Hand-over note, visit to a grounds contractor

The customer keeps drives, patios and paths free of weeds for housing estates, without herbicide. They want a four-wheeled robot that finds weeds in paving and kills them with hot water. They will run the fleet themselves and their own mechanics will repair it, so wearing parts must change with hand tools in half an hour. Volume: 100 a year.

What it must do:
- About 15 mL of nearly boiling water kills a small weed. They want four weeds a minute, in a strip at least 220 mm wide.
- 5 litres of water on board, used up in two hours on one charge.
- 0.4 m/s between jobs; ramps of 10 degrees with a full tank, and it must stay put there when switched off. A dead robot must still be pushable.
- Drive straight through a 650 mm garden gate. Two people lift it into a van: 40 kg at most without water.
- Cross paving edges of 15 mm, and survive a kerb at full speed.
- A touch at the front must stop it before it pushes, at any speed. It needs an emergency stop in plain reach.
- Outdoor work in rain, electrics to IP54. Their tap water is hard, 250 mg/L of lime, and has choked other machines.

It must use their docks. These leave 1,000 mm of floor in front of them and charge a 25.2 V battery through two 6 mm pins, 24 mm apart and 235 mm above the ground. Two infrared beams guide the robot in.

Works cost should be about 6,000 euros. The maker is a light sheet-metal and assembly shop. It has no money for hardened moulds, and its one welder is free one day a week.

**Design reasoning**

**What the brief asks in numbers**

I size for the limit: 40 kg dry and 5 kg of water, 45 kg in all. On a 10 degree ramp with a rolling resistance of 0.1 that takes 45 x 9.81 x (0.174 + 0.098) = 120 N. A kerb at full speed must absorb 0.5 x 45 x 0.44² = 4.4 J. If a caster's tyre yields 12 to 13 mm, the peak is about 700 N at one wheel. Heating 15 mL from 15 to 110 °C takes 6 kJ.

**Two driven wheels and two casters**

Four driven wheels would scrub on the paving in every turn and double the motors. A single caster in the middle, 555 mm ahead of the rear axle, would trail back to 373 mm and cross the view of the weed camera at 425 mm. So two wheels drive at the rear, 480 mm apart, and two casters swivel at the front corners, 408 mm apart. The robot steers by the difference in wheel speed.

The heavy things sit near the driven axle. The battery's centre is 63 mm ahead of it and the water's about 95 mm, one above the other. The circuit boards go to the front, behind a sheet partition.

**A fixed row instead of an arm**

An arm with one nozzle needs driven axes and a moving hot hose. A fixed row needs neither, because the robot supplies the travel. Five nozzles stand 50 mm apart with tips 95 mm above the ground. Each 30 degree cone is 2 x 95 x tan 15° = 51 mm wide at the ground, so the row covers 251 mm. The camera looks down 167 mm ahead of it.

Silicone flaps hold the steam in and end 20 mm above the ground. Their rigid frame ends at 81 mm, so a stone lower than that meets only rubber.

**Hot water without a 4 kW heater**

A dose takes 1.5 s. Heating it on the way through would take 6 kJ / 1.5 s = 4 kW, or 160 A from the battery. I store hot water instead: a spun stainless cup of 76 mm bore and 100 mm depth, with a 600 W element that is pulsed down to 500 W, held at 110 °C. That sustains 500 / 398 J per mL = 75 mL a minute, five doses before losses. A 500 W element would give only 380 W at 21 V, near the end of the charge, and four doses take 400 W.

On a full battery the pulses reach 31 A, so the element's fuse, cut-out and plugs are made for 35 A. The main fuse is 50 A, for 31 + 10 for the drives + 8 for all the rest = 49 A.

The valves screw into one stainless bar. Its gallery, 11.8 mm in bore and 244 mm long, holds about 25 mL, more than a dose. Left cold, it would waste the first shot, so a self-regulating 80 W strip keeps the bar at 110 °C. The controller doses only when boiler and bar both read 100 °C or more.

Against lime there is a softener cartridge before the pump, and a 0.2 mm strainer before the valves. A cut-out, a thermal fuse and a 3 bar relief valve act only in a fault.

A tank of water takes 5,000 x 398 J = 553 Wh. Warming up, losses, driving and electronics add an estimated 215 Wh. The battery is 25.2 V x 35 Ah = 882 Wh.

**Drives that don't hang on their gearboxes**

Each wheel needs 120 / 2 x 0.14 = 8.4 N m on the ramp. A bought 42 mm gearmotor gives 9.4 N m rated and 14 peak at 32 rpm. The controller caps it at 30 rpm, which is 0.44 m/s on a 280 mm tyre. A motor wound for 30 rpm would give 10 N m, but only 0.38 m/s at 21 V. The wheel's middle lies 65 mm outside the gearbox face, a long overhang for a small gearbox. A separate stainless axle therefore carries it in two 6005 bearings, 32 mm apart, with the wheel's middle only 12 mm beyond the outer one. The motor's hexagon slides into the axle and passes on torque alone.

Spring-applied brakes are to hold the ramp. Two levers through the tail release them for pushing. A switch under each lever keeps the main contactor open until the brake can act again.

**Forks for the kerb**

The knock acts 152 mm below the middle of the lower swivel bearing: 700 x 0.152 = 106 N m. The wheel's own load of about 90 N, on a trail of 72 mm, adds 6 N m. With 50 mm between the 6004 bearings, the lower one takes 112 / 0.05 + 700 = 2.9 kN of its 5 kN static rating. The 20 mm stem sees 112,000 / 785 mm³ = 143 MPa, against a yield of about 205 MPa for 304 stainless. Two ties lead the knock from the rails into the tray's walls.

**A touch at the front**

Three sprung strips cover the nose. Magnets in them move toward Hall sensors behind the nose's wall, which trip after 1 mm, so nothing strikes a sensor. The middle strip slides 5.5 mm to its stop.

At 0.07 m/s, 37 ms of delay and lash cost 2.6 mm, and braking at an assumed 2.6 m/s² costs 0.9 mm. That fits the 4.3 mm that the middle strip has left after the trip: its sensors face 30 degrees off its travel, so it slides 1.2 mm to bring the magnets 1 mm closer. At 0.44 m/s the same sum is 54 mm. This nose doesn't have that much stroke yet. The robot creeps near obstacles and on new ground, and runs fast only on known paths that its range sensor sees to be clear.

**A screwed chassis, formed covers**

A welded tube frame would queue for the one welder. The chassis is instead a folded tray of 3 mm 5052 aluminium with two screwed cross walls, two 25.4 mm square rails and a 6.35 mm front beam. Clinch nuts make most of it a one-sided job. Only the forks and the boiler's drain boss need TIG welding: about four forks and two bosses a week, to be timed against the welder's one day.

At 100 a year and 6,000 euros, injection moulds are out. Hood, nose and side panels are vacuum-formed from 3 mm ASA, and the skirt from polycarbonate. This asks for draft, rounded creases and trimmed edges. The lid is routed from plate. Fenders, bumpers and dock head are printed. The tank is rotationally moulded.

**Bought parts, leads and hoses**

Wheels, gearmotors, bearings, battery, pump, valves, heaters, sensors, computer and motor driver are bought, which also gives the mechanics replacements. The boards sit in one IP66 die-cast box with 13 keyed sockets. No lead crosses a turning joint, because the motor cases are fixed. Hot lines are PTFE.

The dock's pins meet two nickel-plated brass bars, 12.7 mm wide, on the same 24 mm spacing. They lie 2 mm below the dock head's face.

**Building and repairing it**

The tray takes the pump, cross walls, drives, battery and boiler. The manifold comes up from below. Skirt, rails, deck, front beam, casters and electronics follow, then tank and the other covers.

For repair, the cap, twelve M3 screws and the stop button's plug free the whole top. A rear wheel comes off with four screws. The battery and the manifold are slower: tank and straps come out first, also to reach the manifold's hose and plugs. It then drops out after four screws.

**Check against the brief**

- Gate: met driving straight, 564 of 650 mm. In a spin turn a caster swings out to about 385 mm from the centre line, so the robot can't turn in the gate.
- Dock bay: met, 877 of 1,000 mm with the casters swung forward after reversing.
- Dock pins: spacing matches, and the bars reach from 213.5 to 253.5 mm, past the pins' 235. The pockets leave a pin under 4 mm of sideways error, so homing is to be tested.
- Mass: estimated at 30 to 35 of 40 kg dry, to be weighed. Grips for two people aren't in the model yet.
- Water: met by volume. The tank holds about 5.39 litres brimful. Its dip tube is open below and draws air only once the level sinks to its foot, 3 mm above the tank's floor, which leaves about 0.13 litres behind. That makes 5.26 litres to use, or 5 litres under 0.26 of air. The tank's brow, which reaches 22 mm ahead over the bridge's foot, holds 22 x 99 x 177 mm = 0.39 litres of it. Without the brow, and with slots up to 13 mm above the floor, only 5.0 - 0.55 = 4.45 litres could be used. The float switch drops sooner; from there the controller counts the doses. The first tank is to be measured, as walls 1.3 mm further in all round would use up the 0.26 litres. Facing down a 10 degree ramp, about 0.5 litres stay behind until it is level again.
- Two hours: met on paper with a new battery, 770 of 882 Wh; missed once it fades below 87%, when it must be replaced. Its maker must say after how many charges that is.
- Four weeds a minute: met at 24 V, with 400 of 500 W before losses; met on paper near the end of the charge, where the element gives 600 x (21 / 24)² = 459 W at 21 V, which is enough if the losses, to be measured, stay under 59 W. At creep the 13.5 s between doses cover only 0.95 m, so weeds further apart miss the rate until the bumper under Touch allows more speed. Strip: met, 251 mm for 220. Heat at the weed is to be tested.
- Speed: 0.44 m/s at 24 V on known, clear paths; met there on paper at 21 V too, with 32 x 21 / 24 = 28 rpm or 0.41 m/s, a thin margin to be measured under load. Missed on new ground, where it creeps at 0.07; the bumper under Touch must cure that. Ramp: met by torque, 8.4 of 9.4 N m; grip on wet paving is to be tested. Parking needs 5.4 N m a wheel; the brake's rating is to be confirmed.
- Pushing a dead robot: this turns both motors through 150:1 gears; the force is to be tested.
- Paving edges: clearance met, 20 mm under the flaps for edges of 15; climbing them is to be tested.
- Kerb: bearings and plain stem hold one knock by calculation. The stem's sharp shoulder under the lower bearing needs a radius, and its life under repeated knocks is to be worked out. The knock also tips the struck rail, whose rear screw pulls up on the rear cross wall's shelf with up to 700 x 0.176 / 0.153 = 800 N. That shelf and the whole nose are to be tested.
- Touch: missed at full speed, where up to 4.4 J meets whatever steps in late. It fits at creep, to be tested. Missed too for anything lower than the strips, 265 mm, which meets the caster tyres; swung forward after reversing, these reach about 120 mm ahead of the strips. It needs a sprung bumper in front of the tyres, from down there up to the strips' top at 300 mm, with 1 + 54 = 55 mm of travel ahead of their forward reach; 877 + 55 = 932 mm plus its thickness still fits the dock. How low it can hang, whether the range sensor sees enough over it and how fast it may go down ramps are to be worked out, and the travel is to be fixed only once the braking is measured on wet paving. This bumper isn't in the model below yet, and it holds up the release.
- Emergency stop: met, on top of the lid, 467 mm above the ground.
- IP54: each electric unit is sealed for itself and the covers only shed rain; to be tested.
- Hard water: the softener needs a brine rinse after an estimated 14 tanks; to be tested.
- Half-hour repairs: to be timed. The wheel screws clamp only 4 mm of steel and rely on thread lock, which must be renewed each time.
- Cost: not costed; parts and labour must be summed against the 6,000 euros before release. Formed covers, a screwed chassis and bought drives serve it.

design.py (build123d, millimetres) builds the pieces and their assembly, and ends with product, the parts list, where each made piece names the folder of its shop programs. Its other words: bodies: what moves as one, the first standing still; joins: how the copies of a body hold; joints: a tree, each at 0 in the pose drawn; stops: copies that meet at the end of a range; followers: pushed along until they touch; rolls: how it runs on the floor; springs: their two ends; cables: drawn only; order: each copy with the way it comes from, and how far; show: about six seconds of the product at work; along: threaded on before the wire is fixed; carries: the load of its use; yearly: how many are made in a year; spec: the ratings, loads, sizes and flows of such a product; drives: what moves each axis; tools: tool points with their payload. Part 1 of 5:

FILE: design.py
"""Hot-water . x points to the tail, z up; the origin lies on the floor under the rear axle.
Covers and chassis pieces are drawn in that frame, all other pieces about their own axes."""

import math
from functools import cache

from build123d import *


# ---- Axes
REAR_R, REAR_W, REAR_Y = 140, 66, 240  # rear tyre: radius, width, half the track
CASTER_R, CASTER_W = 110, 70
SWIVEL_X, SWIVEL_Y, TRAIL = -555, 204, 72

# ---- Formed covers
SKIN, DRAFT, SHUT = 3, 2, 0.15  # wall, draft, gap at a trimmed edge; creases carry a radius of one wall
APEX_X, FACET_X, TAIL_X, HALF_W = -555, -547, 56, 178
CHEEK, KINK_X = (-527, 128), -271
SKIRT_Z, NOSE_Z, TRIM_Z, HOOD_Z, LID_Z, TOP_Z = 97, 280, 348, 361, 438, 446
SHOULDER_R, TAIL_R = 43, 16
LID_INSET, LID_TAIL_X, LID_EDGE_R, LEDGE = 44, 34, 6, 12
NOSE_TOP, NOSE_SHOULDER_R, LOBE_R, BAY_X, FLANK_ANGLE, NOSE_END_X = 341, 38, 53, -549, 18, -268
NOSE_HOLE, PLINTH_BLEND_R = (-474, 186), 4
SKIRT_CENTRE_X, SKIRT_R, BAND_Z, SLOPE = 18, 368, 148, 25
SEAM = (-180, 269)  # skirt and side panels part here, so that each leaves its tool
SKIRT_CORNER_X, TUB, TUB_OPENING = -220, [(-285, 95), (-238, 146)], (-270, 90)
ARCH_R, WELL_R, ARCH_EDGE, ARCH_TAIL_R, VALLEY_R, BLEND_R = 161, 150, [(-152, 269), (53, 232)], 52, 30, 14
SIDE_SCREWS_X, SIDE_SCREW_Z, ARCH_SCREW, SPOT_D, SPOT_DEPTH = (-255, -156, -52, 44), 333, (-163, 137), 8.5, 0.8
VENT_D, VENT_PITCH, VENT_GRID, VENT_MIDDLE = 10, 15, (6, 3), (95, 397)  # the boiler's warm air leaves by two fields of holes in the hood's tail

# ---- Lid
FILLER, WELL_D, WELL_DEPTH, DRAIN_W, DRAIN_BLEND_R, NECK_D = (-137, -41), 126, 3, 34, 25, 72
LID_HOLE_D, STOP_X, STOP_HOLE = NECK_D + 2, -24, 22.3
STOP_PANEL_T, STOP_RECESS_D = 5, 44  # the lid is thinned from below to the thickest panel that the button takes
FIELD_DEPTH, FRONT_FIELD, REAR_FIELD, REAR_FIELD_W = 0.6, [(-449, 71), (-293, 105)], [(-85, 66), (-50, 45), (-32, 5)], 84
RAIL_Y, POSTS_X, BRIDGE_HOLES_X, BRIDGE_HOLE_Y = 109, (-183, 12), (-272, -247), 44
EDGE_HOLES = [(-503, 0), (-485, 85), (-485, -85), (-382, 105), (-382, -105), (29, 0)]
LID_SINK_D, LID_SINK = 6.5, 4
NECK_RING_D, NECK_RING_H = 86, 1.5  # stands on the well's floor, round the neck
LID_POCKET_DEPTH, LID_POCKET_R, FRONT_POCKET = 4.5, 10, [(-492, 0), (-475, 75), (-292, 110)]  # the lid is hollowed from below, between its screws
REAR_POCKETS = [[(-222, 30), (16, 30), (16, 94), (-4, 116), (-167, 116), (-177, 96), (-222, 96)], [(-66, -30), (16, -30), (16, -94), (-4, -116), (-66, -116)]]

# ---- Trim, window, bumpers, fenders, dock head
TRIM_PROUD, TRIM_W, TONGUE_H, GLUE = 0.5, 7, 8, 0.1
WINDOW_W, BEZEL_RIM, BEZEL_T, BEZEL_BACK, PANE_T = 73, 2, 5, 2, 2
BUMPER_Z, BUMPER_H, BUMPER_T, BUMPER_GAP, BOW_HALF, WING_END_X, PAD_W, WING_PAD_W = 265, 35, 4, 6, 187, -415, 40, 24
# The bumpers' mounts are measured from the nose's edge, y outward
WING_FOOT_X, WING_FOOT_Y, WING_SCREWS_X, WING_DOWELS_X = (-46, 12), (-28, -11), (-26, -8), (-38, 4)
BOW_TRAVEL, BOW_STOP_Y, BOW_FOOT_Y, BOW_NOTCH, BEAM_GAP = 5.5, -4, -7, (42, 21), 0.8  # the bow's pad slides through a notch of the nose on to the beam
YOKE_T, YOKE_PILOT, YOKE_SCREW_X = 12.7, (6, 3), 5.5  # square bar; each rod stands in a pilot of that diameter and depth
GUIDE, GUIDE_BORE, GUIDE_SLOT_L, GUIDE_SPOTS, ROD_X, ROD_Z = (44, 28), 6.1, 7.1, (7, 8), 16, 272.5
ROD, ROD_HEAD, ROD_THREAD_L, DOWEL = (5.98, 50), (10, 4.5), 9.5, (4, 12)  # ISO 7379 6 x 50, M5; ISO 2338
SPRING_WIRE, SPRING_D, SPRING_COILS, SPRING_FREE_L = 0.7, 8.2, 8, 25
HALL, HALL_FACE_Y, HALL_SCREW_X, BOW_HALL_ANGLE, WING_HALL_ANGLES = (25, 11, 5), -5.5, 8.5, 30, (174, 110)  # the Hall sensors stand on the beam, inside the nose
MAGNET, MAGNET_POCKET = (10, 2), (10.3, 2.2)
FENDER_R, FENDER_T, FENDER_FOOT_Z, FENDER_TAIL_X, FENDER_TAIL_ANGLE, FENDER_CORNER_R = 149, 3, 104, 87, 10, 15
FENDER_EDGE, FENDER_LUG_R, FENDER_LUGS, LUG_T = [(-105, 273), (50, 282)], 132, (85, 122, 183), 5
DOCK_X, DOCK_W, DOCK_Z, DOCK_FOOT_Z, DOCK_CHAMFER, DOCK_R = (67, 136), 68, (190, 437), 280, 38, 4
DOCK_SKIN, DOCK_WALL, DOCK_SCREWS, DOCK_ROOM_W, DOCK_ROOM_Z, LUG_WINDOW, DOCK_DRAIN_D = 3.5, 15, (24, (201, 266)), 36, (211, 272), (34, 10), 8
CONTACT, CONTACT_Y, CONTACT_SUNK, HOMING, HOMING_Z, HOMING_SCREW_Y = (6.35, 12.7, 40), 12, 2, (30, 12, 8), 265, 11

# ---- Filler cap and stop button
CAP_D, CAP_Z, CAP_H, CAP_CHAMFER, NOTCHES, NOTCH_D, NOTCH_ANGLE = 84, 454, 12, 1.5, 6, 19, 43
CAP_THREAD, CAP_SEAL_D, CAP_SEAL_T = (60, 3), (70, 53.5), 2
COLLAR_D, COLLAR_H = 84, 6  # the neck's collar presses a foam ring on to the lid, so that spilt water stays outside
SQUEEZE = 0.2  # of flat rubber seals; foam is squeezed by a third
STOP_HEAD_D, STOP_COLLAR_D, STOP_RISE, STOP_TRAVEL, STOP_DEEP = 35, 47, 22, 3, 50

# ---- Wheels and forks
RIM_D, BEAD_D, RIM_T, RIM_W, RIM_FACE, DISC_D, RIM_EYE_D = 143, 126.2, 2, 64, 21, 100, 44  # 5 inch bead seat
RIM_HOLES, RIM_BOLT_R, TREAD_BLOCKS, TREAD_PITCH = (8, 52, 17), 28, 60, 13  # holes: count, radius, diameter
HUB_D, HUB_W, HUB_POCKETS, HUB_POCKET, RIB_PITCH = 110, 68, 10, [(19, 2), (46, 7)], 15
FORK_T, FORK_W, FORK_Z, ARM_W, ARM_ANGLE, LEG_TIP_R = 4.76, 86, 250, 37, 23, 14
CROWN_T, CROWN_NOSE, LEG_TAB, LEG_EYE_D = 9.53, (22, 17), 22, 10

# ---- Chassis
THICK, THIN, BEAM_T, RAIL, RAIL_WALL = 3.04, 1.9, 6.35, 25.4, 2
EDGE_BREAK = 0.3  # the chamfer on the cut edges that a hand meets under the robot: tray's floor, front beam, manifold plate
FLOOR_Z, WALL_TOP, WALL_X, ARM_X, TONGUE, REAR_X = 100, 343, -170, -265, [(-305, 150), (-215, 150)], TAIL_X - SKIN
CROSS_X, FLANGE, SHELF, FLANGE_Z, CROSS_SCREWS_Z, CROSS_BOLTS_X = -130, 23, 36, (162, 262), (186, 218), (-115, 38)
RAIL_X, BEAM_END_X, BEAM_BOLTS_X = (-516, 50), -388, (-504, -402)
BEAM_WINDOWS, BEAM_WINDOW_R = [[(-515, 42), (-408, 42), (-408, 86), (-522, 86)], [(-488, 134), (-408, 134), (-408, 166), (-488, 166)]], 12
DECK_SLOT, DECK_WINDOW = (30, 160, 8), (150, 110, 15)
BRIDGE_X, BRIDGE_HALF, BRIDGE_FLANGE_X, DECK_END_X, DECK_HALF = -228, 116, -284, -203, 122
REAR_WINDOW = [(70, 140), (118, 140), (118, 114), (154, 114), (154, 170), (70, 170)]  # lightens the rear wall, behind its panel
PANEL_SCREWS = [(y, z) for y in (-104, 104) for z in (125, 268)]
POST_AF, POST_STUD, STRAP_W, STRAP_GAP, STRAP_PAD, STRAP_PAD_Y = 9.525, 9, 18, 2, (12, 20, 3), 70
SLEEVE_D, SLEEVE_BORE = 10, 6.4  # sleeves carry the screws' load across the hollow rails
TIE_W, TIE_STUD_X, TIE_STUD_Z = 54, 20, 330  # ties lead a caster's knock from the rails into the tray's walls

# ---- Drives and swivels
MOTOR_D, MOTOR_L, MOTOR_PILOT, MOTOR_BOLT_R, MOTOR_HEX, MOTOR_SHAFT_L = 42, 155, 25, 17.5, 12, 26
MOTOR_TAIL, MOTOR_LEAD, BRAKE_RING, BRAKE_SWING, LEVER_D, LEVER_L, KNOB = (34, 18), (9, 55), (46, 8), 20, 6, 48, (14, 16)
LEAD_NOTCH = (12, 45)  # width and reach: the motor's lead, bent back at three diameters' radius, passes the tray's wall in it, and the flange covers it
V3, V3_HOLES, V3_HINGE, V3_LEVER, V3_TILTS, V3_TOUCH = (27.8, 15.9, 10.3), [(-11.1, 5.15), (11.1, -5.15)], (-11.5, 8.2), (26, 0.5, 4.4), (1.2, 6.9), 22  # V3 microswitch: its lever held down, and free
DRIVE_D, DRIVE_PILOT, DRIVE_BOLT_R, DRIVE_BOLT_ANGLES, PLATE_T = 98, (48, 2.5), 42, (-20, 55, 125, 200), 8
AXLE_BEARING, AXLE_SEATS, SEAL, HUB_FLANGE_D = (25, 47, 12), (15, 47), (30, 42, 7), 72  # 6005; seats from the tray's wall
SWIVEL_BEARING, SWIVEL_SEATS, SWIVEL_D, SWIVEL_FLANGE_D, SWIVEL_BOLT_R, SWIVEL_TOP = (20, 42, 12), (256, 306), 50, 75, 32, 330  # 6004: 700 N at the tyre ask 2.9 of its 5 kN
WHEEL_BEARING = (8, 22, 7)  # 608
PLAY, PRESS, RING_FIT = 0.04, 0.02, 0.01  # off a spigot that slides in; off a seat that holds a ring; on (k5) or off (g6) a journal

# ---- Water
TANK_X, TANK_STEP_X, TANK_HALF, TANK_TOPS, TANK_WALL, TANK_R, NECK_SPIGOT_D = (-202, 47), -56, 92, (428, 388), 3.5, 10, 67
TANK_BROW = (-224, 322, 6)  # the tank reaches ahead over the bridge's foot: front, underside, radius of the hollow corner
OUTLET_AT, LEVEL_AT, TANK_PORT_D, TANK_HOLE_D = (-30, -65), (-14, -38), 16, NECK_SPIGOT_D + 0.2  # both ports lie in the top, and the coupling shuts on both sides, so the tank lifts out without spilling
SOFTENER_D, SOFTENER_Z, SOFTENER_END, SOFTENER_PORT_R, SOFTENER_CLIP, SOFTENER_SCREWS = 56, 349, 16, 36, (46, 1.6, 48), (15, 141)  # the clip's width, wall and mouth
PUMP_AT, PUMP_H, PUMP_PORT_X, PUMP_FEET = (-168, -62), 112, 18, (20, 31)
VESSEL_AT, VESSEL_D, VESSEL_H, VESSEL_PORT_X, VESSEL_SCREW_X = (-180, -135), 62, 95, 14, 15
BOILER_AT, BOILER_D, BOILER_H, BOILER_T, BOILER_Z, BOILER_FLANGE_D, BOILER_BOLT_R = (-192, 55), 76, 100, 1.21, 112, 118, 51
RING_T, GASKET_T, COVER_T, JACKET_T, PORT_R = 6.35, 1.5, 6.35, 6, 27
BOSS_D, BOSS_H, BOSS_SPIGOT_D, BOSS_HOLE_D = 22, 10, 17.8, 18  # the boiler's drain
PORT_ANGLES = {"level": 30, "probe": 90, "relief": 150, "outlet": 210, "inlet": 270, "thermostat": 330}
MANIFOLD_X, MANIFOLD, GALLERY_D, GALLERY_DEPTH, CHAMBER_DEPTH, VALVE_SEAT = -258, (19.05, 244, 38.1), 11.8, 14.5, 21, (9, 28.5)
VALVES, VALVE_PITCH, VALVE_LIFT, INLET_Y, PROBE_Y, PRESSURE_Y, MANIFOLD_SCREWS, PAD_T, ORIFICE_D = 5, 50, 0.8, -75, 25, -25, (5, 75), 6, 1
HEAD_RING, HEAD_SEAT, VALVE_COLLAR_D, STRAINER_H = (12, 1.5), (16, 1.2), 18.5, 30  # the O-ring under a valve's collar is squeezed by a fifth, and fills 74% of its seat
STRIP_HEATER, STRIP_SCREWS, LAGGING_T = (3, 200, 28), (25, 28), 5
FLOOR_SLOT, CARRIER, CARRIER_SCREWS, NOZZLE_WAY_D, VENT_AT = (44, 260, 5), (88, 292), (33, 112), 20, (-226, 126)
SHROUD, SHROUD_Z, FLAP_T, FLAP_Z, FLAP_SCREW_Z, FLAP_SCREWS, CLAMP_H = (46, 248), 81, 2, 20, 87.5, ((-105, -35, 35, 105), (-10, 10)), 12
TUBE, TUBE_BEND_R, TUBE_TOP, FITTING_H, FITTING_GRIP = (4, 2.5), 25, 275, 18, 14  # outside and bore; the pressure lines
HOSE, HOSE_BEND_R, HOSE_Y, HOSE_Z, VENT_BEND_R = (6, 4), 20, -129, 262, 38  # the suction hose and the vent
G18, G14 = (9.728, 0.907), (13.157, 1.337)  # G1/8 and G1/4 pipe threads: major diameter, pitch

# ---- Electrics
BATTERY, BATTERY_X, BATTERY_LUGS = (78, 164, 170), -63, (26, 89)  # with its lugs it lifts out between the rails
BATTERY_PLUG, BATTERY_PLUG_Z, BATTERY_SOCKET = (30, 36, 24), 240, (28, 8, 20)  # on the left end, in reach from above
BOX, BOX_X, BOX_WALL, BOX_BOSS_H, BOX_SCREW, PLATE_SCREWS, STANDOFF_H = (200, 200, 84), -390, 2, 5, 92, (50, 72), 10
BOX_LUGS, BOX_LUG_T = (107, 86), 4  # outside the sealed room
SOCKET_Z, SIDE_SOCKETS_X, REAR_SOCKET_PITCH, COUPLING, PLUG_OUT, PLUG_DROP = 376, (-324, -350, -376, -402), 27, (15, 1), 28, 24
BOARD, BOARD_HOLES, BOARD_AT = (130, 80, 1.6), (60, 35), (50, 0)  # places are from the middle of the box
COMPUTER, COMPUTER_AT, DRIVER, DRIVER_AT = (85, 56), (-46, 36), (85, 66), (-46, -35)
HEAT_BLOCK, GAP_PAD_T, CONVERTER_AT = (31.75, 32, 12.7), 1.5, (36, -10)
PLUGS = {"pump": (-40.5, -31), "valves": (-13.5, -31), "bumpers": (13.5, -31), "relays": (-58, 6), "supply": (-40, 32), "driver": (-12, 33),
         "computer": (20, 33), "stop": (58, -20), "level": (58, 8), "boiler": (40.5, -31), "dock": (39, 33)}  # on the control board
POWER_Z, EAR_T, EAR_HOLE, POWER_Y = 222, 3.5, 7, {"Main fuse": -135, "Contactor": -75, "Heater relay": 75, "Fuse block": 135}  # the fuses lie outside the rails, in reach from above
KEY_Z, KEY_NOTCH = 135, (3.2, 12.95)
POWER_SIZE = {"Main fuse": (26, 60, 24), "Contactor": (46, 54, 42), "Fuse block": (56, 64, 28), "Heater relay": (45, 58, 24)}
CAMERA_X, SENSOR, SENSOR_X, ANTENNA = -425, (64, 16, 18), -522, (40, 13)
HUB, HUB_X, HUB_PITCH, HUB_SCREW_X = (66, 20, 14), -506, 14, 28.5  # the Hall sensors' distribution box
M8, M8_L, M8_PLUG, M8_ELBOW = (8, 1), 9, (10, 34), 18  # IEC 61076-2-104: the socket's thread and length, the straight plug, both legs of the angled one
SOCKET_THREAD, LARGE, GLAND_H, DUCT_Z = (16, 1.5), 4, 18, 298  # the 35 A sockets and the dock's gland are that much larger: M20
HEATER_SOCKETS = {"thermostat": (-30, 263), "element": (143, 263), "strip": (143, 226)}  # in the front wall
SADDLE_X, BEAM_CLIP_X, BOX_CLIPS_X, BOX_CLIP_Z, CLIP_RISE = -145, -533, (-460, -310), 330, 4

CLEAR = {3: 3.4, 4: 4.5, 5: 5.5, 6: 6.6}  # clearance holes
UP = (Align.CENTER, Align.CENTER, Align.MIN)
DOWN = (Align.CENTER, Align.CENTER, Align.MAX)
BIG = 1000


def tan(angle):
    return math.tan(math.radians(angle))


def polar(r, angle, centre=(0, 0)):
    return centre[0] + r * math.cos(math.radians(angle)), centre[1] + r * math.sin(math.radians(angle))


def both_sides(half):
    """An outline, anticlockwise, from its right half given nose first."""
    return [(x, -y) for x, y in half] + [(x, y) for x, y in half[::-1] if y]


def pairs(xs, y):
    return [(x, side * y) for x in xs for side in (-1, 1)]


def inset(points, by):
    """The anticlockwise polygon with each side moved in by that much."""
    out = []
    for a, b, c in zip(points[-1:] + points, points, points[1:] + points[:1]):
        u, v = (Vector(b) - Vector(a)).normalized(), (Vector(c) - Vector(b)).normalized()
        step = (u + v).rotate(Axis.Z, 90) * (by / (1 + u.dot(v)))
        out.append((b[0] + step.X, b[1] + step.Y))
    return out


def rounded(points, radius=0):
    """A polygon with round corners; a third number is that corner's own radius."""
    with BuildSketch() as sketch:
        corners = [p[:2] for p in points]
        turn = sum(a[0] * b[1] - a[1] * b[0] for a, b in zip(corners, corners[1:] + corners[:1]))
        Polygon(*(corners if turn > 0 else corners[::-1]), align=None)
        for p in points:
            if r := p[2] if len(p) > 2 else radius:
                fillet(sketch.vertices().sort_by_distance((*p[:2], 0))[0], r)
    return sketch.sketch


def side_plane(y):
    """Sketch plane at y with x and z as its axes; its normal points to -y."""
    return Plane.XZ.offset(-y)


def slab(x, y, z):
    """A box between two values on each axis."""
    return Solid.make_box(x[1] - x[0], y[1] - y[0], z[1] - z[0], Plane((x[0], y[0], z[0])))


def rod(d, start, way, length):
    return Solid.make_cylinder(d / 2, length, Plane(start, z_dir=way))


def mirrored(part):
    with BuildPart() as other:
        add(part)
        mirror(about=Plane.XZ, mode=Mode.REPLACE)
    return other.part


X, Y, Z = Vector(1, 0, 0), Vector(0, 1, 0), Vector(0, 0, 1)
HOOD_PLAN = both_sides([(APEX_X, 0), CHEEK, (KINK_X, HALF_W), (TAIL_X, HALF_W)])
FACET_Y = CHEEK[1] * (FACET_X - APEX_X) / (CHEEK[0] - APEX_X)
WAIST_PLAN = both_sides([(FACET_X, FACET_Y), CHEEK, (KINK_X, HALF_W), (TAIL_X, HALF_W)])
LID_PLAN = [(LID_TAIL_X if x > 0 else x, y) for x, y in inset(HOOD_PLAN, LID_INSET)]
HOOD_OPENING, OPENING_R = inset(LID_PLAN, LEDGE), 6
BRIDGE_HOLES = pairs(BRIDGE_HOLES_X, BRIDGE_HOLE_Y) + pairs(BRIDGE_HOLES_X, RAIL_Y)
POST_HOLES = pairs(POSTS_X, RAIL_Y)
NOSE_HOLES = pairs([SWIVEL_X], SWIVEL_Y) + pairs(NOSE_HOLE[:1], NOSE_HOLE[1])
BAY_R = ((SWIVEL_X - BAY_X) ** 2 + SWIVEL_Y**2 - LOBE_R**2) / (2 * (LOBE_R - SWIVEL_X + BAY_X))  # touches both lobes
BAY_CENTRE, LOBE = (BAY_X - BAY_R, 0), (SWIVEL_X, SWIVEL_Y)
BAY_ANGLE = math.degrees(math.atan2(SWIVEL_Y, SWIVEL_X - BAY_CENTRE[0]))
RAIL_Z = NOSE_Z + 6.35  # the rails lie on the front beam
RIVET_HEAD, RIVET_D = 1, 7
TUB_Z, TUB_BOLTS_X = RAIL_Z - RIVET_HEAD, (-252, -212)
WALL_Y = HALF_W - SKIN  # outside of the chassis tray


# ======== Covers
@cache
def hood_body(depth):
    """The hood's solid, that far under its outer face: one shouldered prism along each side."""
    sides = [(a, b, TAIL_R if a[0] == b[0] else SHOULDER_R) for a, b in zip(HOOD_PLAN, HOOD_PLAN[1:] + HOOD_PLAN[:1])]
    low, high = HOOD_Z - 10, LID_Z + 0.3 - depth
    with BuildPart() as body:
        add(slab((-BIG, BIG), (-BIG, BIG), (0, LID_Z - depth)))
        for a, b, radius in sides + [((FACET_X, 1), (FACET_X, -1), depth)]:
            way = (Vector(b) - Vector(a)).normalized()
            foot, head = (depth + (z - HOOD_Z) * tan(DRAFT) for z in (low, high))
            with BuildSketch(Plane(a, x_dir=(-way.Y, way.X, 0), z_dir=way)):
                add(rounded([(foot, low), (BIG, low), (BIG, high), (head, high, radius - depth)]))
            extrude(amount=BIG, both=True, mode=Mode.INTERSECT)
        for corner in [CHEEK, (TAIL_X, HALF_W)] * (depth < SKIN):
            near = [e for e in body.edges() if math.dist((e.center().X, abs(e.center().Y)), corner) < 35]
            fillet([e for e in near if abs((e @ 0).Z - (e @ 1).Z) > 5], SKIN - depth)
    return body.part


def nose_outline(grow, end_x):
    """The two lobes, the bay between them and the straight flanks back to end_x, grown outward."""
    touch, flank = polar(LOBE_R + grow, 180 + BAY_ANGLE, LOBE), polar(LOBE_R + grow, 90 - FLANK_ANGLE, LOBE)
    end = (end_x, flank[1] - (end_x - flank[0]) * tan(FLANK_ANGLE))
    with BuildSketch() as sketch:
        with BuildLine() as edge:
            ThreePointArc(touch, polar(LOBE_R + grow, 135, LOBE), flank)
            Line(flank, end)
            mirror(edge.edges(), about=Plane.XZ)
            Line(end, (end[0], -end[1]))
            ThreePointArc(touch, (BAY_X - grow, 0), (touch[0], -touch[1]))
        make_face()
    return sketch.sketch


@cache
def nose_body(depth):
    """The lobes with their round shoulder, which blend into the plinth on which the waist trim rests."""
    low, high = NOSE_Z - 10, TRIM_Z + 10
    with BuildPart() as body:
        with BuildSketch(Plane.XY.offset(low)):
            add(nose_outline(-depth, NOSE_END_X + 20))
        extrude(amount=NOSE_TOP - depth - low, dir=Z)
        draft(body.faces().sort_by(Axis.Z)[1:-1], Plane.XY.offset(NOSE_Z), DRAFT)
        fillet([e for e in body.edges().group_by(Axis.Z)[-1] if e.center().X < NOSE_END_X], NOSE_SHOULDER_R - depth)
        plan = [(min(x, NOSE_END_X + 50), y) for x, y in WAIST_PLAN]
        for z in (low, high):
            with BuildSketch(Plane.XY.offset(z)):
                add(rounded(inset(plan, depth + (z - TRIM_Z) * tan(DRAFT / 2)), 2 * SKIN - depth))
        loft(ruled=True)
        plinth = [e for f in body.faces() if f.bounding_box().max.Z > TRIM_Z for e in f.edges()]
        fillet([e for e in plinth if NOSE_Z < e.center().Z and e.bounding_box().max.Z < TRIM_Z and e.center().X < NOSE_END_X], PLINTH_BLEND_R + depth)
    return body.part


@cache
def skirt_body(depth):
    """The band, the 25 degree deck above it and the tub that rises to the rails."""
    low, end_x, drop = SKIRT_Z - 10, SEAM[0] + 25, depth * math.hypot(1, tan(SLOPE))
    corner = Vector(SKIRT_CORNER_X, math.sqrt(SKIRT_R**2 - (SKIRT_CORNER_X - SKIRT_CENTRE_X) ** 2))

    def section(edge, inward):
        """The band and deck at an edge, and on for that far toward the middle."""
        run = math.copysign(depth, inward)
        knee = BAND_Z - drop + depth * tan(SLOPE)
        foot = edge + run - math.copysign((knee - low) * tan(DRAFT / 2), inward)
        return [(foot, low), (edge + inward, low), (edge + inward, BAND_Z - drop + abs(inward) * tan(SLOPE)), (edge + run, knee, SKIN + 1 - depth)]

    with BuildPart() as body:
        with BuildSketch(Plane((SKIRT_CENTRE_X, 0, 0), x_dir=X, z_dir=-Y)):
            add(rounded(section(SKIRT_R, -SKIRT_R / 2)))
        revolve(axis=Axis((SKIRT_CENTRE_X, 0, 0), Z))
        for side in (-1, 1):
            a, b = (Vector(p.X, side * p.Y) for p in (corner, Vector(SEAM)))
            way = (b - a).normalized() * -side
            with BuildSketch(Plane(a, x_dir=(-way.Y, way.X, 0), z_dir=way)):
                add(rounded(section(0, BIG)))
            extrude(amount=BIG, both=True, mode=Mode.INTERSECT)
        add(slab((-BIG, end_x), (-BIG, BIG), (0, BIG)), mode=Mode.INTERSECT)
    with BuildPart() as tub:
        beyond = Vector(SEAM[0], HALF_W) + (Vector(SEAM[0], HALF_W) - Vector(TUB[1])) * 0.7
        plan = both_sides([*TUB, (beyond.X, beyond.Y)])
        for z in (BAND_Z - 10, TUB_Z - depth):
            with BuildSketch(Plane.XY.offset(z)):
                add(rounded(inset(plan, depth + (z - BAND_Z - 40) * tan(DRAFT)), 15 - depth))
        loft(ruled=True)
        fillet(tub.edges().group_by(Axis.Z)[-1], 2 * SKIN - depth)
    return body.part + tub.part


@cache
def side_body(depth):
    """The right side: the wall, the wheel arch, and the end of the skirt's deck that blends into it."""
    wall, out = HALF_W - depth, SEAM[1] + 10
    drop = depth * math.hypot(1, tan(SLOPE))
    with BuildPart() as body:
        with BuildSketch(Plane.XY.offset(REAR_R)):
            flare = [ARCH_R - depth + (REAR_Y - y) * tan(DRAFT) for y in (wall - 5, out)]
            add(rounded([(0, wall - 5), (flare[0], wall - 5), (flare[1], out), (0, out)]))
        revolve(axis=Axis((0, 0, REAR_R), Y))
        with BuildSketch(Plane.YZ.offset(-100)):
            add(rounded([(y, z) for y in (wall - 5, out) for z in (40, BAND_Z - drop + (SEAM[1] - y) * tan(SLOPE))[:: 1 if y < out else -1]]))
        extrude(amount=-200)
        valley = [e for e in body.edges() if e.center().X < -100 and e.center().Z > BAND_Z and wall + 20 < e.center().Y < out - 20 and e.geom_type != GeomType.LINE]
        fillet(valley, VALLEY_R + depth)
        add(slab((-340, 220), (wall - 10, wall), (-80, 400)))
        foot = [e for e in body.edges() if abs(e.center().Y - wall) < 0.01 and BAND_Z < e.center().Z < 340 and -290 < e.center().X < 200]
        fillet(foot, BLEND_R + depth)
        add(slab((-290, 100), (0, BIG), (SKIRT_Z - 20, TRIM_Z + 20)), mode=Mode.INTERSECT)
        plan = [(-BIG, 0), (ARCH_EDGE[1][0] + 8, 0), ARCH_EDGE[1], ARCH_EDGE[0], (-BIG, SEAM[1])]
        with BuildSketch():
            add(rounded([(*p, r) for p, r in zip(inset(plan, depth), (0, 0, ARCH_TAIL_R - depth, 40 - depth, 0))]))
        extrude(amount=BIG, mode=Mode.INTERSECT)
        cheeks = [f for f in body.faces() if abs(f.normal_at().Z) < 1e-6 and f.center().Y > wall + 1 and f.normal_at().X > -0.5]
        fillet([e for f in cheeks for e in f.edges() if e.center().Z > BAND_Z - 5 and abs((e % 0.5).Z) < 0.999], 2 * SKIN - depth)
    return body.part


def drilled(places, d, z, depth):
    """Upright cutters from z downward."""
    return [rod(d, (x, y, z), -Z, depth) for x, y in places]


VENTS = [(side * VENT_MIDDLE[0] + at.position.X, VENT_MIDDLE[1] + at.position.Y) for side in (-1, 1) for at in GridLocations(VENT_PITCH, VENT_PITCH, *VENT_GRID)]


def make_hood():
    with BuildPart() as hood:
        add(hood_body(0))
        add(hood_body(SKIN), mode=Mode.SUBTRACT)
        split(bisect_by=Plane.XY.offset(HOOD_Z + SHUT))
        with BuildSketch(Plane.XY.offset(LID_Z)):
            add(rounded(HOOD_OPENING, OPENING_R))
            with Locations(*EDGE_HOLES):
                Circle(CLEAR[3] / 2)
        extrude(amount=2 * SKIN, both=True, mode=Mode.SUBTRACT)
        with BuildSketch(Plane.YZ.offset(TAIL_X)):  # vents
            with Locations(*VENTS):
                Circle(VENT_D / 2)
        extrude(amount=-3 * SKIN, mode=Mode.SUBTRACT)
    return hood.part


STOP_RECESS = TOP_Z - FIELD_DEPTH - STOP_PANEL_T - LID_Z


def filler_well():
    """The round recess under the cap, and the gutter that drains it over the left edge."""
    with BuildSketch() as well:
        with Locations(FILLER):
            Circle(WELL_D / 2)
            Rectangle(DRAIN_W, HALF_W + FILLER[1] - 25, align=(Align.CENTER, Align.MAX))
        fillet([v for v in well.vertices() if abs(abs(v.X - FILLER[0]) - DRAIN_W / 2) < 0.1 and v.Y > FILLER[1] - WELL_D / 2], DRAIN_BLEND_R)
    return well.sketch


def lid_fields():
    with BuildSketch() as fields:
        add(rounded(both_sides(FRONT_FIELD), 5))
        with BuildLine(mode=Mode.PRIVATE) as middle:
            ThreePointArc(*REAR_FIELD)
        SlotArc(middle.edges()[0], REAR_FIELD_W)
    return fields.sketch


def lid_pockets():
    return [rounded(outline, LID_POCKET_R) for outline in (both_sides(FRONT_POCKET), *REAR_POCKETS)]


def make_lid():
    with BuildPart() as lid:
        with BuildSketch(Plane.XY.offset(LID_Z)):
            add(rounded(LID_PLAN))
        extrude(amount=TOP_Z - LID_Z)
        fillet(lid.edges().group_by(Axis.Z)[-1], LID_EDGE_R)
        for outline, depth in ((filler_well(), WELL_DEPTH), (lid_fields(), FIELD_DEPTH)):
            with BuildSketch(Plane.XY.offset(TOP_Z)):
                add(outline)
            extrude(amount=-depth, mode=Mode.SUBTRACT)
        with Locations((*FILLER, TOP_Z - WELL_DEPTH)):
            Cylinder(NECK_RING_D / 2, NECK_RING_H, align=UP)
        with BuildSketch(Plane.XY.offset(LID_Z)):
            add(lid_pockets())
        extrude(amount=LID_POCKET_DEPTH, mode=Mode.SUBTRACT)
        with Locations(Plane.XY.offset(TOP_Z)):
            with Locations(*EDGE_HOLES, *BRIDGE_HOLES, *POST_HOLES):
                CounterBoreHole(CLEAR[3] / 2, LID_SINK_D / 2, LID_SINK)
            with Locations(FILLER):
                Hole(LID_HOLE_D / 2)
            with Locations((STOP_X, 0)):
                Hole(STOP_HOLE / 2)  # 22 mm panel device, IEC 60947-5-1
        add(rod(STOP_RECESS_D, (STOP_X, 0, LID_Z), Z, STOP_RECESS), mode=Mode.SUBTRACT)
    return lid.part


def make_nose():
    with BuildPart() as nose:
        add(nose_body(0))
        add(slab((-BIG, NOSE_END_X - 2 * SHUT), (-BIG, BIG), (NOSE_Z + SHUT, TRIM_Z - SHUT)), mode=Mode.INTERSECT)
        add(nose_body(SKIN), mode=Mode.SUBTRACT)
        add(drilled(NOSE_HOLES, CLEAR[3], TRIM_Z, 15), mode=Mode.SUBTRACT)
        add(slab((BAY_X - 10, BAY_X + 10), (-BOW_NOTCH[0] / 2, BOW_NOTCH[0] / 2), (NOSE_Z, NOSE_Z + BOW_NOTCH[1])), mode=Mode.SUBTRACT)  # behind the bow's pad
    return nose.part


SKIRT_OPENING = [(*p, 10) for p in pairs(TUB_OPENING[:1], TUB_OPENING[1])] + pairs([SEAM[0] + 20], -TUB_OPENING[1])


def make_skirt():
    with BuildPart() as skirt:
        add(skirt_body(0))
        add(slab((-BIG, SEAM[0] - 2 * SHUT), (-BIG, BIG), (SKIRT_Z, BIG)), mode=Mode.INTERSECT)
        add(skirt_body(SKIN), mode=Mode.SUBTRACT)
        with BuildSketch(Plane.XY.offset(TUB_Z)):
            add(rounded(SKIRT_OPENING))
            with Locations(*pairs(TUB_BOLTS_X, RAIL_Y)):
                Circle(RIVET_D / 2)
        extrude(amount=2 * SKIN, both=True, mode=Mode.SUBTRACT)
    return skirt.part


def wheel_well(radius, end_x):
    """Side view of the room inside a fender of that radius, with its straight tail."""
    start = polar(radius, 90 - FENDER_TAIL_ANGLE, (0, REAR_R))
    with BuildSketch() as well:
        with Locations((0, REAR_R)):
            Circle(radius)
        add(rounded([(0, REAR_R), start, (end_x, start[1] - (end_x - start[0]) * tan(FENDER_TAIL_ANGLE)), (end_x, REAR_R)]))
    return well.sketch


SIDE_HOLES = [(x, SIDE_SCREW_Z) for x in SIDE_SCREWS_X]
SIDE_SEATS = [(SIDE_HOLES, HALF_W), ([ARCH_SCREW], SEAM[1])]


def side_cutouts():
    """What the router takes out of a side panel: the wheel well, and the corner that the skirt fills."""
    with BuildSketch() as cuts:
        add(wheel_well(WELL_R, 2 * WELL_R))
        add(rounded([(-BIG, 0), (SEAM[0], 0), (SEAM[0], NOSE_Z, 10), (-BIG, NOSE_Z)]))
    return cuts.sketch


@cache
def make_right_panel():
    with BuildPart() as panel:
        add(side_body(SKIN).solids()[0].offset_3d(None, SKIN, kind=Kind.ARC))
        add(slab((TAIL_X - 10, TAIL_X), (WALL_Y, HALF_W), (NOSE_Z, TRIM_Z)))
        add(slab((NOSE_END_X, TAIL_X), (WALL_Y, BIG), (SKIRT_Z, TRIM_Z - SHUT)), mode=Mode.INTERSECT)
        add(side_body(SKIN), mode=Mode.SUBTRACT)
        with BuildSketch(Plane.XZ):
            add(side_cutouts())
            with Locations(*SIDE_HOLES, ARCH_SCREW):
                Circle(CLEAR[4] / 2)
        extrude(amount=-BIG, mode=Mode.SUBTRACT)
        add([rod(SPOT_D, (x, y - SPOT_DEPTH, z), Y, SKIN) for places, y in SIDE_SEATS for x, z in places], mode=Mode.SUBTRACT)
    return panel.part


def make_left_panel():
    return mirrored(make_right_panel())


DOCK_HOLES = [(side * DOCK_SCREWS[0], z) for side in (-1, 1) for z in DOCK_SCREWS[1]]
DOCK_LEAD_Z = sum(DOCK_SCREWS[1]) / 2
BRAKE_Y = WALL_Y - MOTOR_L + MOTOR_TAIL[1] - BRAKE_RING[1] / 2


def lever_slots():
    """The ways of the two brake levers through the tail, in y and z."""
    rise = math.ceil(TAIL_X * tan(BRAKE_SWING))
    with BuildSketch() as slots:
        with Locations(*[(side * BRAKE_Y, REAR_R + rise / 2) for side in (-1, 1)]):
            SlotCenterToCenter(rise, LEVER_D + 1.5, rotation=90)
    return slots.sketch


def make_rear_panel():
    with BuildPart() as panel:
        with BuildSketch(Plane.YZ.offset(REAR_X)):
            add(rounded([(-WALL_Y + 0.3, SKIRT_Z, 3), (WALL_Y - 0.3, SKIRT_Z, 3), (WALL_Y - 0.3, TRIM_Z), (-WALL_Y + 0.3, TRIM_Z)]))
            with Locations(*PANEL_SCREWS, *DOCK_HOLES):
                Circle(CLEAR[4] / 2, mode=Mode.SUBTRACT)
            with Locations((0, DOCK_LEAD_Z)):
                Circle((SOCKET_THREAD[0] + LARGE) / 2 + 5, mode=Mode.SUBTRACT)
            with Locations((0, KEY_Z)):
                Circle(KEY_BEZEL / 2 + 1, mode=Mode.SUBTRACT)
            add(lever_slots(), mode=Mode.SUBTRACT)
        extrude(amount=SKIN)
    return panel.part


TRIMS = ["Left brow trim", "Left cheek trim", "Left side trim", "Tail trim", "Right side trim", "Right cheek trim", "Right brow trim"]
TRIM_H = HOOD_Z - TRIM_Z
TRIM_SECTION = [(-TRIM_PROUD, 0), (TRIM_W - TRIM_PROUD, 0), (TRIM_W - TRIM_PROUD, TRIM_H + TONGUE_H),
                (SKIN + GLUE + TONGUE_H * tan(DRAFT), TRIM_H + TONGUE_H), (SKIN + GLUE, TRIM_H), (-TRIM_PROUD, TRIM_H)]


def trim_run(side):
    """Place, length and the two mitres of the trim on that side of the waist; it ends square to the window."""
    a, b, c, d = (Vector(WAIST_PLAN[(side + k) % len(WAIST_PLAN)]) for k in (-1, 0, 1, 2))
    start, end = (c - b).get_angle(b - a), (c - b).get_angle(d - c)
    place = Plane(b + Z * TRIM_Z, x_dir=c - b, z_dir=Z).location
    return place, (c - b).length, start / (1 if side == 0 else 2), end / (1 if side == 6 else 2)


def trim(side):
    """An extruded strip; its tongue is cemented inside the hood."""
    _, length, start, end = trim_run(side)
    with BuildPart() as strip:
        with BuildSketch(Plane.YZ.offset(-10)):
            add(rounded(TRIM_SECTION))
        extrude(amount=length + 20)
        split(bisect_by=Plane((0, 0, 0), z_dir=(1, -tan(start), 0)))
        split(bisect_by=Plane((length, 0, 0), z_dir=(-1, -tan(end), 0)))
    return strip.part


def make_left_brow_trim():
    return trim(0)


def make_left_cheek_trim():
    return trim(1)


def make_left_side_trim():
    return trim(2)


def make_tail_trim():
    return trim(3)


def make_right_side_trim():
    return trim(4)


def make_right_cheek_trim():
    return trim(5)


def make_right_brow_trim():
    return trim(6)


PANE = (WINDOW_W - 2 * BEZEL_RIM, TRIM_H - 2 * BEZEL_RIM)
APERTURE = (PANE[0] - 2, PANE[1] - 2)
BEZEL_PLATE = (WINDOW_W - 3, TRIM_H + TONGUE_H)


def make_bezel():
    """z points out of the hood, y up; the back plate is glued inside the hood's flat."""
    with BuildPart() as bezel:
        with BuildSketch():
            with Locations((0, TONGUE_H / 2)):
                RectangleRounded(*BEZEL_PLATE, 2)
            SlotOverall(WINDOW_W, TRIM_H)
        extrude(amount=-BEZEL_BACK)
        with BuildSketch():
            SlotOverall(WINDOW_W, TRIM_H)
        extrude(amount=BEZEL_T)
        with BuildSketch(Plane.XY.offset(BEZEL_T)):
            SlotOverall(*PANE)
        extrude(amount=-PANE_T, mode=Mode.SUBTRACT)
        with BuildSketch():
            SlotOverall(*APERTURE)
        extrude(amount=10, both=True, mode=Mode.SUBTRACT)
    return bezel.part


def make_pane():
    with BuildPart() as pane:
        with BuildSketch():
            SlotOverall(PANE[0] - 0.3, PANE[1] - 0.3)
        extrude(amount=PANE_T)
    return pane.part


def bumper_mount(width, foot, foot_top):
    """A bumper's pad, and its foot of that outline, in a frame on the nose's edge whose y points outward."""
    back = BOW_STOP_Y + BOW_TRAVEL
    with BuildPart() as mount:
        with BuildSketch(Plane.XY.offset(BUMPER_Z)):
            add(rounded([(-width / 2, back, 2), (width / 2, back, 2), (width / 2, BUMPER_GAP + 1), (-width / 2, BUMPER_GAP + 1)]))
        extrude(amount=BUMPER_H)
        with BuildSketch(Plane.XY.offset(BUMPER_Z)):
            add(rounded(foot))
        extrude(amount=foot_top - BUMPER_Z)
    return mount.part


WING_SCREWS, WING_DOWELS = ([(x, sum(WING_FOOT_Y) / 2) for x in xs] for xs in (WING_SCREWS_X, WING_DOWELS_X))
INSERT, DOWEL_SLIP_D, DOWEL_SLOT_L = (5, 6), DOWEL[0] + 0.1, DOWEL[0] + 1.5  # M4 heat-set insert: hole, length; a wing's hole and slot for its dowels
YOKE_Y, SPRING_L = BOW_FOOT_Y - YOKE_T, ROD[1] - YOKE_PILOT[1] - GUIDE[1]
GUIDE_Y, ROD_SPOTS, YOKE_SCREWS = YOKE_Y - SPRING_L - GUIDE[1] / 2, [(side * ROD_X, ROD_Z) for side in (-1, 1)], [(side * YOKE_SCREW_X, ROD_Z) for side in (-1, 1)]
GUIDE_SCREWS, GUIDE_DOWELS = ([(way * k * GUIDE_SPOTS[0], GUIDE_Y + k * GUIDE_SPOTS[1]) for k in (-1, 1)] for way in (-1, 1))
BOW_PAD = Location((BAY_X, 0, 0), (0, 0, 90))
BOW_PLACE = Location((BAY_X, 0, BUMPER_Z), (0, 0, 45))  # the bow lies across the printer's bed
WING_L = (WING_END_X - polar(LOBE_R + BUMPER_GAP + BUMPER_T, 90 - FLANK_ANGLE, LOBE)[0]) / math.cos(math.radians(FLANK_ANGLE))
WING_PAD = Location(polar(LOBE_R, 90 - FLANK_ANGLE, LOBE), (0, 0, -FLANK_ANGLE)) * Pos(WING_L - WING_PAD_W / 2, 0)


def flipped(place, side):
    """The place on the right, or its image on the left, for pieces that are symmetric across their own y axis."""
    at, turn = place.position, place.orientation.Z
    return Location((at.X, side * at.Y, at.Z), (0, 0, turn if side > 0 else 180 - turn))


# Six linear Hall sensors read a magnet in each end of the bow and two in each wing, through the nose's wall: 11 mT at rest, 2 mT more after 1 mm, where they trip.
# Nothing strikes them, and a lost magnet or a broken lead counts as a touch. A leaf lies on the nose, which the beam backs, after 6; the slide meets the beam after 5.5.
# That leaves 4.3 mm to stop in. Within half a metre of anything that the range sensor sees, and wherever it hasn't driven before, the robot creeps at 0.07 m/s:
# 20 ms of delay and 17 ms for the drives' lash take 2.6 mm, and braking at 2.6 m/s2 on wet paving 0.9 mm. 0.44 m/s is for known paths that it sees to be clear.
BOW_HALL = Location((*polar(BAY_R, BOW_HALL_ANGLE, BAY_CENTRE), RAIL_Z), (0, 0, BOW_HALL_ANGLE + 90))
WING_HALLS = [Location((*polar(LOBE_R, angle, LOBE), RAIL_Z), (0, 0, angle - 90)) for angle in WING_HALL_ANGLES]
BOW_HALLS = [flipped(BOW_HALL, side) for side in (-1, 1)]
HALLS = BOW_HALLS + [flipped(place, side) for side in (-1, 1) for place in WING_HALLS]
MAGNET_SEAT = Plane((0, BUMPER_GAP + MAGNET_POCKET[1], HALL[2] / 2), z_dir=-Y).location


def magnet_pockets(halls):
    return [place * MAGNET_SEAT * rod(MAGNET_POCKET[0], (0, 0, 0), Z, MAGNET_POCKET[1] + 1) for place in halls]


def make_bow_bumper():
    """A leaf on a sprung slide: a push near the middle slides it back toward both its sensors, a push further out bends that half toward one."""
    radius = BAY_R - BUMPER_GAP - BUMPER_T / 2
    angle = math.degrees(math.asin(BOW_HALF / radius))
    home, half = BOW_PLACE.inverse(), GUIDE[0] / 2
    foot = [(-half, BOW_FOOT_Y, 1), (half, BOW_FOOT_Y, 1), (half, BUMPER_GAP + 1), (-half, BUMPER_GAP + 1)]
    with BuildPart() as bumper:
        with BuildSketch(Plane(home * Pos(0, 0, BUMPER_Z))):
            with BuildLine():
                CenterArc(BAY_CENTRE, radius, -angle, 2 * angle)
            trace(line_width=BUMPER_T)
        extrude(amount=BUMPER_H)
        add(home * BOW_PAD * bumper_mount(PAD_W, foot, NOSE_Z - 1))
        add([home * BOW_PAD * rod(INSERT[0], (x, BOW_FOOT_Y, z), Y, INSERT[1] + 3) for x, z in YOKE_SCREWS], mode=Mode.SUBTRACT)
        add([home * pocket for pocket in magnet_pockets(BOW_HALLS)], mode=Mode.SUBTRACT)
    return bumper.part


def make_bow_yoke():
    """Holds the bow's two shoulder screws square and 32 apart, in pilots that are cut in one set-up; the printed bow only hangs on it."""
    with BuildPart() as yoke:
        with Locations((0, YOKE_Y + YOKE_T / 2, ROD_Z)):
            Box(GUIDE[0], YOKE_T, YOKE_T)
        with Locations(side_plane(YOKE_Y)):
            with Locations(*ROD_SPOTS):
                CounterBoreHole(5 / 2, YOKE_PILOT[0] / 2, YOKE_PILOT[1])  # M5
            with Locations(*YOKE_SCREWS):
                Hole(CLEAR[4] / 2)
    return yoke.part


GUIDE_LEAD_IN = 0.4


def guide_ways():
    """One rod runs in a round bore; the other, in a slot, only keeps the bow level, so that the two can't wedge."""
    with BuildSketch() as ways:
        with Locations(ROD_SPOTS[0]):
            Circle(GUIDE_BORE / 2)
        with Locations(ROD_SPOTS[1]):
            SlotOverall(GUIDE_SLOT_L, GUIDE_BORE)
    return ways.sketch


def make_bow_guide():
    """The bow's two shoulder screws slide in it, and their heads stop on its back."""
    with BuildPart() as guide:
        with Locations((0, GUIDE_Y, BUMPER_Z)):
            Box(*GUIDE, NOSE_Z - BUMPER_Z, align=UP)
        with BuildSketch(side_plane(GUIDE_Y)):
            add(guide_ways())
        extrude(amount=GUIDE[1], both=True, mode=Mode.SUBTRACT)
        chamfer([edge for wire in guide.faces().sort_by(Axis.Y)[0].inner_wires() for edge in wire.edges()], GUIDE_LEAD_IN)
        add(drilled(GUIDE_SCREWS, CLEAR[4], NOSE_Z, BUMPER_H) + drilled(GUIDE_DOWELS, DOWEL[0], NOSE_Z, BUMPER_H), mode=Mode.SUBTRACT)
    return guide.part


def make_bow_spring():
    return make_ring(SPRING_D, SPRING_D - 2 * SPRING_WIRE, SPRING_L)

@cache
def make_right_bumper():
    """A leaf held at its rear end by a dowelled foot, and curled round the lobe before two sensors.
    The dowel at the pad stands in a round hole; the far one, in a slot, only keeps the foot from turning, so that an error of pitch can't jam them."""
    radius, (front, back), (inner, outer) = LOBE_R + BUMPER_GAP + BUMPER_T / 2, WING_FOOT_X, WING_FOOT_Y
    foot = [(front, inner, 4), (back, inner, 4), (back, BUMPER_GAP), (-back, BUMPER_GAP), (-back, outer, 4), (front, outer, 4)]
    with BuildPart() as bumper:
        with BuildSketch(Plane.XY.offset(BUMPER_Z)):
            with BuildLine():
                curl = CenterArc(LOBE, radius, 182, -92 - FLANK_ANGLE)
                PolarLine(curl @ 1, WING_L, -FLANK_ANGLE)
            trace(line_width=BUMPER_T)
        extrude(amount=BUMPER_H)
        add(WING_PAD * holed(bumper_mount(WING_PAD_W, foot, NOSE_Z), (WING_SCREWS, CLEAR[4]), (WING_DOWELS[1:], DOWEL_SLIP_D)))
        with BuildSketch(Plane(WING_PAD * Pos(0, 0, BUMPER_Z))):
            with Locations(WING_DOWELS[0]):
                SlotOverall(DOWEL_SLOT_L, DOWEL_SLIP_D)
        extrude(amount=NOSE_Z - BUMPER_Z, mode=Mode.SUBTRACT)
        fillet(bumper.edges().filter_by(Axis.Z).sort_by(Axis.X)[-1], 2.5)
        add(magnet_pockets(WING_HALLS), mode=Mode.SUBTRACT)
    return bumper.part


def make_left_bumper():
    return mirrored(make_right_bumper())


FENDER_HOLES = [polar(FENDER_LUG_R, angle, (0, REAR_R)) for angle in FENDER_LUGS]


@cache
def make_right_fender():
    (x0, y0), (x1, y1) = FENDER_EDGE
    seat = SEAM[1] - SKIN
    with BuildPart() as fender:
        with BuildSketch(side_plane(WALL_Y)):
            add(wheel_well(FENDER_R, BIG))
            add(wheel_well(FENDER_R - FENDER_T, BIG), mode=Mode.SUBTRACT)
            add(rounded([(-BIG, FENDER_FOOT_Z), (0, FENDER_FOOT_Z), (FENDER_TAIL_X, REAR_R + 60), (FENDER_TAIL_X, BIG), (-BIG, BIG)]), mode=Mode.INTERSECT)
        extrude(amount=WALL_Y - y1)
        with BuildSketch():
            add(rounded([(-BIG, WALL_Y), (FENDER_TAIL_X - FENDER_CORNER_R, WALL_Y), (FENDER_TAIL_X, WALL_Y + FENDER_CORNER_R, FENDER_CORNER_R),
                         (FENDER_TAIL_X, y1, FENDER_CORNER_R), (x1, y1, 200), (x0, y0, 200), (-BIG, y0)]))
        extrude(amount=BIG, mode=Mode.INTERSECT)
        with BuildSketch(side_plane(WALL_Y)):  # lugs
            for angle, hole in zip(FENDER_LUGS, FENDER_HOLES):
                with Locations(Location(hole, angle)):
                    add(rounded([(-8, -9, 6), (FENDER_R - FENDER_LUG_R - 2, -14), (FENDER_R - FENDER_LUG_R - 2, 14), (-8, 9, 6)]))
                    Circle(CLEAR[4] / 2, mode=Mode.SUBTRACT)
        extrude(amount=-LUG_T)
        with BuildSketch(Plane.XY.offset(ARCH_SCREW[1])):  # boss for the arch's screw
            add(rounded([(1.5 - FENDER_R, seat - 2), (ARCH_SCREW[0] + 6, seat), (ARCH_SCREW[0] - 6, seat), (ARCH_SCREW[0] - 6, seat - 11), (1.5 - FENDER_R, seat - 33)]))
        extrude(amount=6, both=True)
        add(rod(INSERT[0], (ARCH_SCREW[0], seat, ARCH_SCREW[1]), -Y, INSERT[1] + 3), mode=Mode.SUBTRACT)
    return fender.part


def make_left_fender():
    return mirrored(make_right_fender())


CONTACT_SPAN = 24
CONTACT_SCREWS = [(side * CONTACT_Y, DOCK_LEAD_Z + k * CONTACT_SPAN / 2) for side in (-1, 1) for k in (-1, 1)]
CONTACT_X, HOMING_HOLES = DOCK_X[1] - CONTACT_SUNK - CONTACT[0], [(side * HOMING_SCREW_Y, HOMING_Z) for side in (-1, 1)]
TERMINALS = [(side * CONTACT_Y, DOCK_LEAD_Z) for side in (-1, 1)]


def make_dock_head():
    (front, back), (low, high), foot = DOCK_X, DOCK_Z, REAR_X + SKIN
    with BuildPart() as head:
        with BuildSketch(Plane.XZ):
            add(rounded([(foot, low), (back, low), (back, high - DOCK_CHAMFER), (back - DOCK_CHAMFER, high), (front, high), (front, DOCK_FOOT_Z + front - foot), (foot, DOCK_FOOT_Z)]))
        extrude(amount=DOCK_W / 2, both=True)
        fillet([e for e in head.edges() if e.center().Z > DOCK_FOOT_Z + 20 and e.center().X < back - DOCK_CHAMFER - 1], DOCK_R)
        with BuildSketch(Plane.XZ):  # it is hollow, under a gable that prints without supports
            near, far, ridge = front + DOCK_SKIN, back - DOCK_SKIN, (back - DOCK_CHAMFER - DOCK_SKIN / 2, high - DOCK_SKIN)
            add(rounded([(near, low + DOCK_SKIN), (back - DOCK_WALL, low + DOCK_SKIN), (back - DOCK_WALL, DOCK_FOOT_Z), (far, DOCK_FOOT_Z),
                         (far, ridge[1] - far + ridge[0]), ridge, (near, ridge[1] - ridge[0] + near)]))
        extrude(amount=DOCK_W / 2 - DOCK_SKIN, both=True, mode=Mode.SUBTRACT)
        with Locations(((front + back) / 2, 0, low + DOCK_SKIN)):  # rain that gets in beside the contacts leaves by the floor
            Hole(DOCK_DRAIN_D / 2, DOCK_SKIN)
        with BuildSketch(Plane.YZ.offset(foot)):  # way for the leads
            with Locations((0, sum(DOCK_ROOM_Z) / 2)):
                RectangleRounded(DOCK_ROOM_W, DOCK_ROOM_Z[1] - DOCK_ROOM_Z[0], 3)
        extrude(amount=back - foot - DOCK_WALL, mode=Mode.SUBTRACT)
        with BuildSketch(Plane.YZ.offset(CONTACT_X)):  # the contacts and the homing receiver lie sunk in the back
            with Locations(*TERMINALS):
                RectangleRounded(CONTACT[1] + 1, CONTACT[2] + 1, 1.5)
            with Locations((0, HOMING_Z)):
                RectangleRounded(HOMING[0] + 0.5, HOMING[1] + 0.5, 2)
        extrude(amount=back - CONTACT_X, mode=Mode.SUBTRACT)
        with BuildSketch(Plane.YZ.offset(CONTACT_X)):  # through the window the lugs are screwed straight on to the brass
            with Locations((0, DOCK_LEAD_Z)):
                RectangleRounded(*LUG_WINDOW, 2)
            for places, d in ((CONTACT_SCREWS, CLEAR[4]), (HOMING_HOLES, CLEAR[3]), ([(0, HOMING_Z)], M8_PLUG[0] + 1)):
                with Locations(*places):
                    Circle(d / 2)
        extrude(amount=-DOCK_WALL, mode=Mode.SUBTRACT)
        add([rod(INSERT[0], (foot, y, z), X, INSERT[1] + 3) for y, z in DOCK_HOLES], mode=Mode.SUBTRACT)
    return head.part


def make_contact():
    with BuildPart() as bar:
        Box(CONTACT[2], CONTACT[1], CONTACT[0], align=UP)
        with GridLocations(CONTACT_SPAN / 2, 0, 3, 1):
            Hole(2)
    return bar.part


# ======== Turned pieces: (diameter, z, chamfer) along the outside and along the bore, z rising
def chamfered(profile):
    """The profile as (radius, z), with each corner that has a third number broken by that much."""
    points, out = [Vector(d / 2, z) for d, z, *_ in profile], []
    for k, (point, row) in enumerate(zip(points, profile)):
        out += [point + (points[j] - point).normalized() * row[2] for j in (k - 1, (k + 1) % len(points))] if len(row) > 2 else [point]
    return [(p.X, p.Y) for p in out]


def turned(outside, bore=None):
    bore = bore or [(0, outside[0][1]), (0, outside[-1][1])]
    with BuildPart() as part:
        with BuildSketch(Plane.XZ):
            add(rounded(chamfered(outside + bore[::-1])))
        revolve(axis=Axis.Z)
    return part.part


def sleeve(outer, inner, length):
    return [(outer, 0, 0.3), (outer, length, 0.3)], [(inner, 0), (inner, length)]


CAP_PLUG_L, CAP_RELIEF = 18, (55, 5)
CAP = ([(CAP_THREAD[0], -CAP_PLUG_L, 2), (CAP_THREAD[0], -CAP_RELIEF[1]), (CAP_RELIEF[0], -CAP_RELIEF[1]), (CAP_RELIEF[0], 0), (CAP_D, 0, 1), (CAP_D, CAP_H, CAP_CHAMFER)],
       [(44, -CAP_PLUG_L), (44, CAP_H - 5), (0, CAP_H - 5), (0, CAP_H)])
CAP_VENT_D, CAP_VENT_Z = 2, 3.5
NECK_H = CAP_Z - CAP_SEAL_T * (1 - SQUEEZE) - TANK_TOPS[0]
NECK = ([(NECK_SPIGOT_D, -TANK_WALL, 0.5), (NECK_SPIGOT_D, 0), (COLLAR_D, 0), (COLLAR_D, COLLAR_H), (NECK_D, COLLAR_H), (NECK_D, NECK_H, 0.5)], [(CAP_THREAD[0], -TANK_WALL), (CAP_THREAD[0], NECK_H)])


def make_filler_cap():
    with BuildPart() as cap:
        add(turned(*CAP))
        with Locations((0, 0, CAP_H)), PolarLocations(CAP_D / 2, NOTCHES):
            CounterSinkHole(NOTCH_D / 2, NOTCH_D / 2 + CAP_CHAMFER, CAP_H, counter_sink_angle=90)
        add(rod(CAP_VENT_D, (0, 0, CAP_VENT_Z), X, CAP_D), mode=Mode.SUBTRACT)  # breather
    return cap.part


def make_filler_neck():
    return turned(*NECK)


# ======== Wheels
RIM_SPLIT, BEAD_HALF = RIM_FACE - RIM_T, RIM_W / 2 - RIM_T  # the wheel screws draw the rim's two pressings together on the tyre
RIM_BACK = RIM_SPLIT - RIM_T
RIM = ([(RIM_D, -RIM_W / 2, 0.5), (RIM_D, -BEAD_HALF), (BEAD_D, -BEAD_HALF), (BEAD_D, RIM_SPLIT, 2)],
       [(BEAD_D - 2 * RIM_T, -RIM_W / 2, 1), (BEAD_D - 2 * RIM_T, RIM_BACK, 1), (AXLE_BEARING[0], RIM_BACK, 0.5), (AXLE_BEARING[0], RIM_SPLIT)])
RIM_FLANGE = ([(DISC_D + 1, RIM_SPLIT), (BEAD_D, BEAD_HALF), (RIM_D, BEAD_HALF), (RIM_D, RIM_W / 2, 0.5)],
              [(RIM_EYE_D, RIM_SPLIT), (RIM_EYE_D, RIM_FACE), (DISC_D, RIM_FACE), (BEAD_D - 1, RIM_W / 2)])
RIM_BOLTS = [polar(RIM_BOLT_R, 45 + 90 * k) for k in range(4)]
RIM_WINDOWS = [polar(RIM_HOLES[1], (k + 0.5) * 360 / RIM_HOLES[0]) for k in range(RIM_HOLES[0])]


def make_rim(pressing):
    with BuildPart() as rim:
        add(turned(*pressing))
        with Locations(*RIM_BOLTS):
            Hole(CLEAR[6] / 2)
        with Locations(*RIM_WINDOWS):
            Hole(RIM_HOLES[2] / 2)
    return rim.part
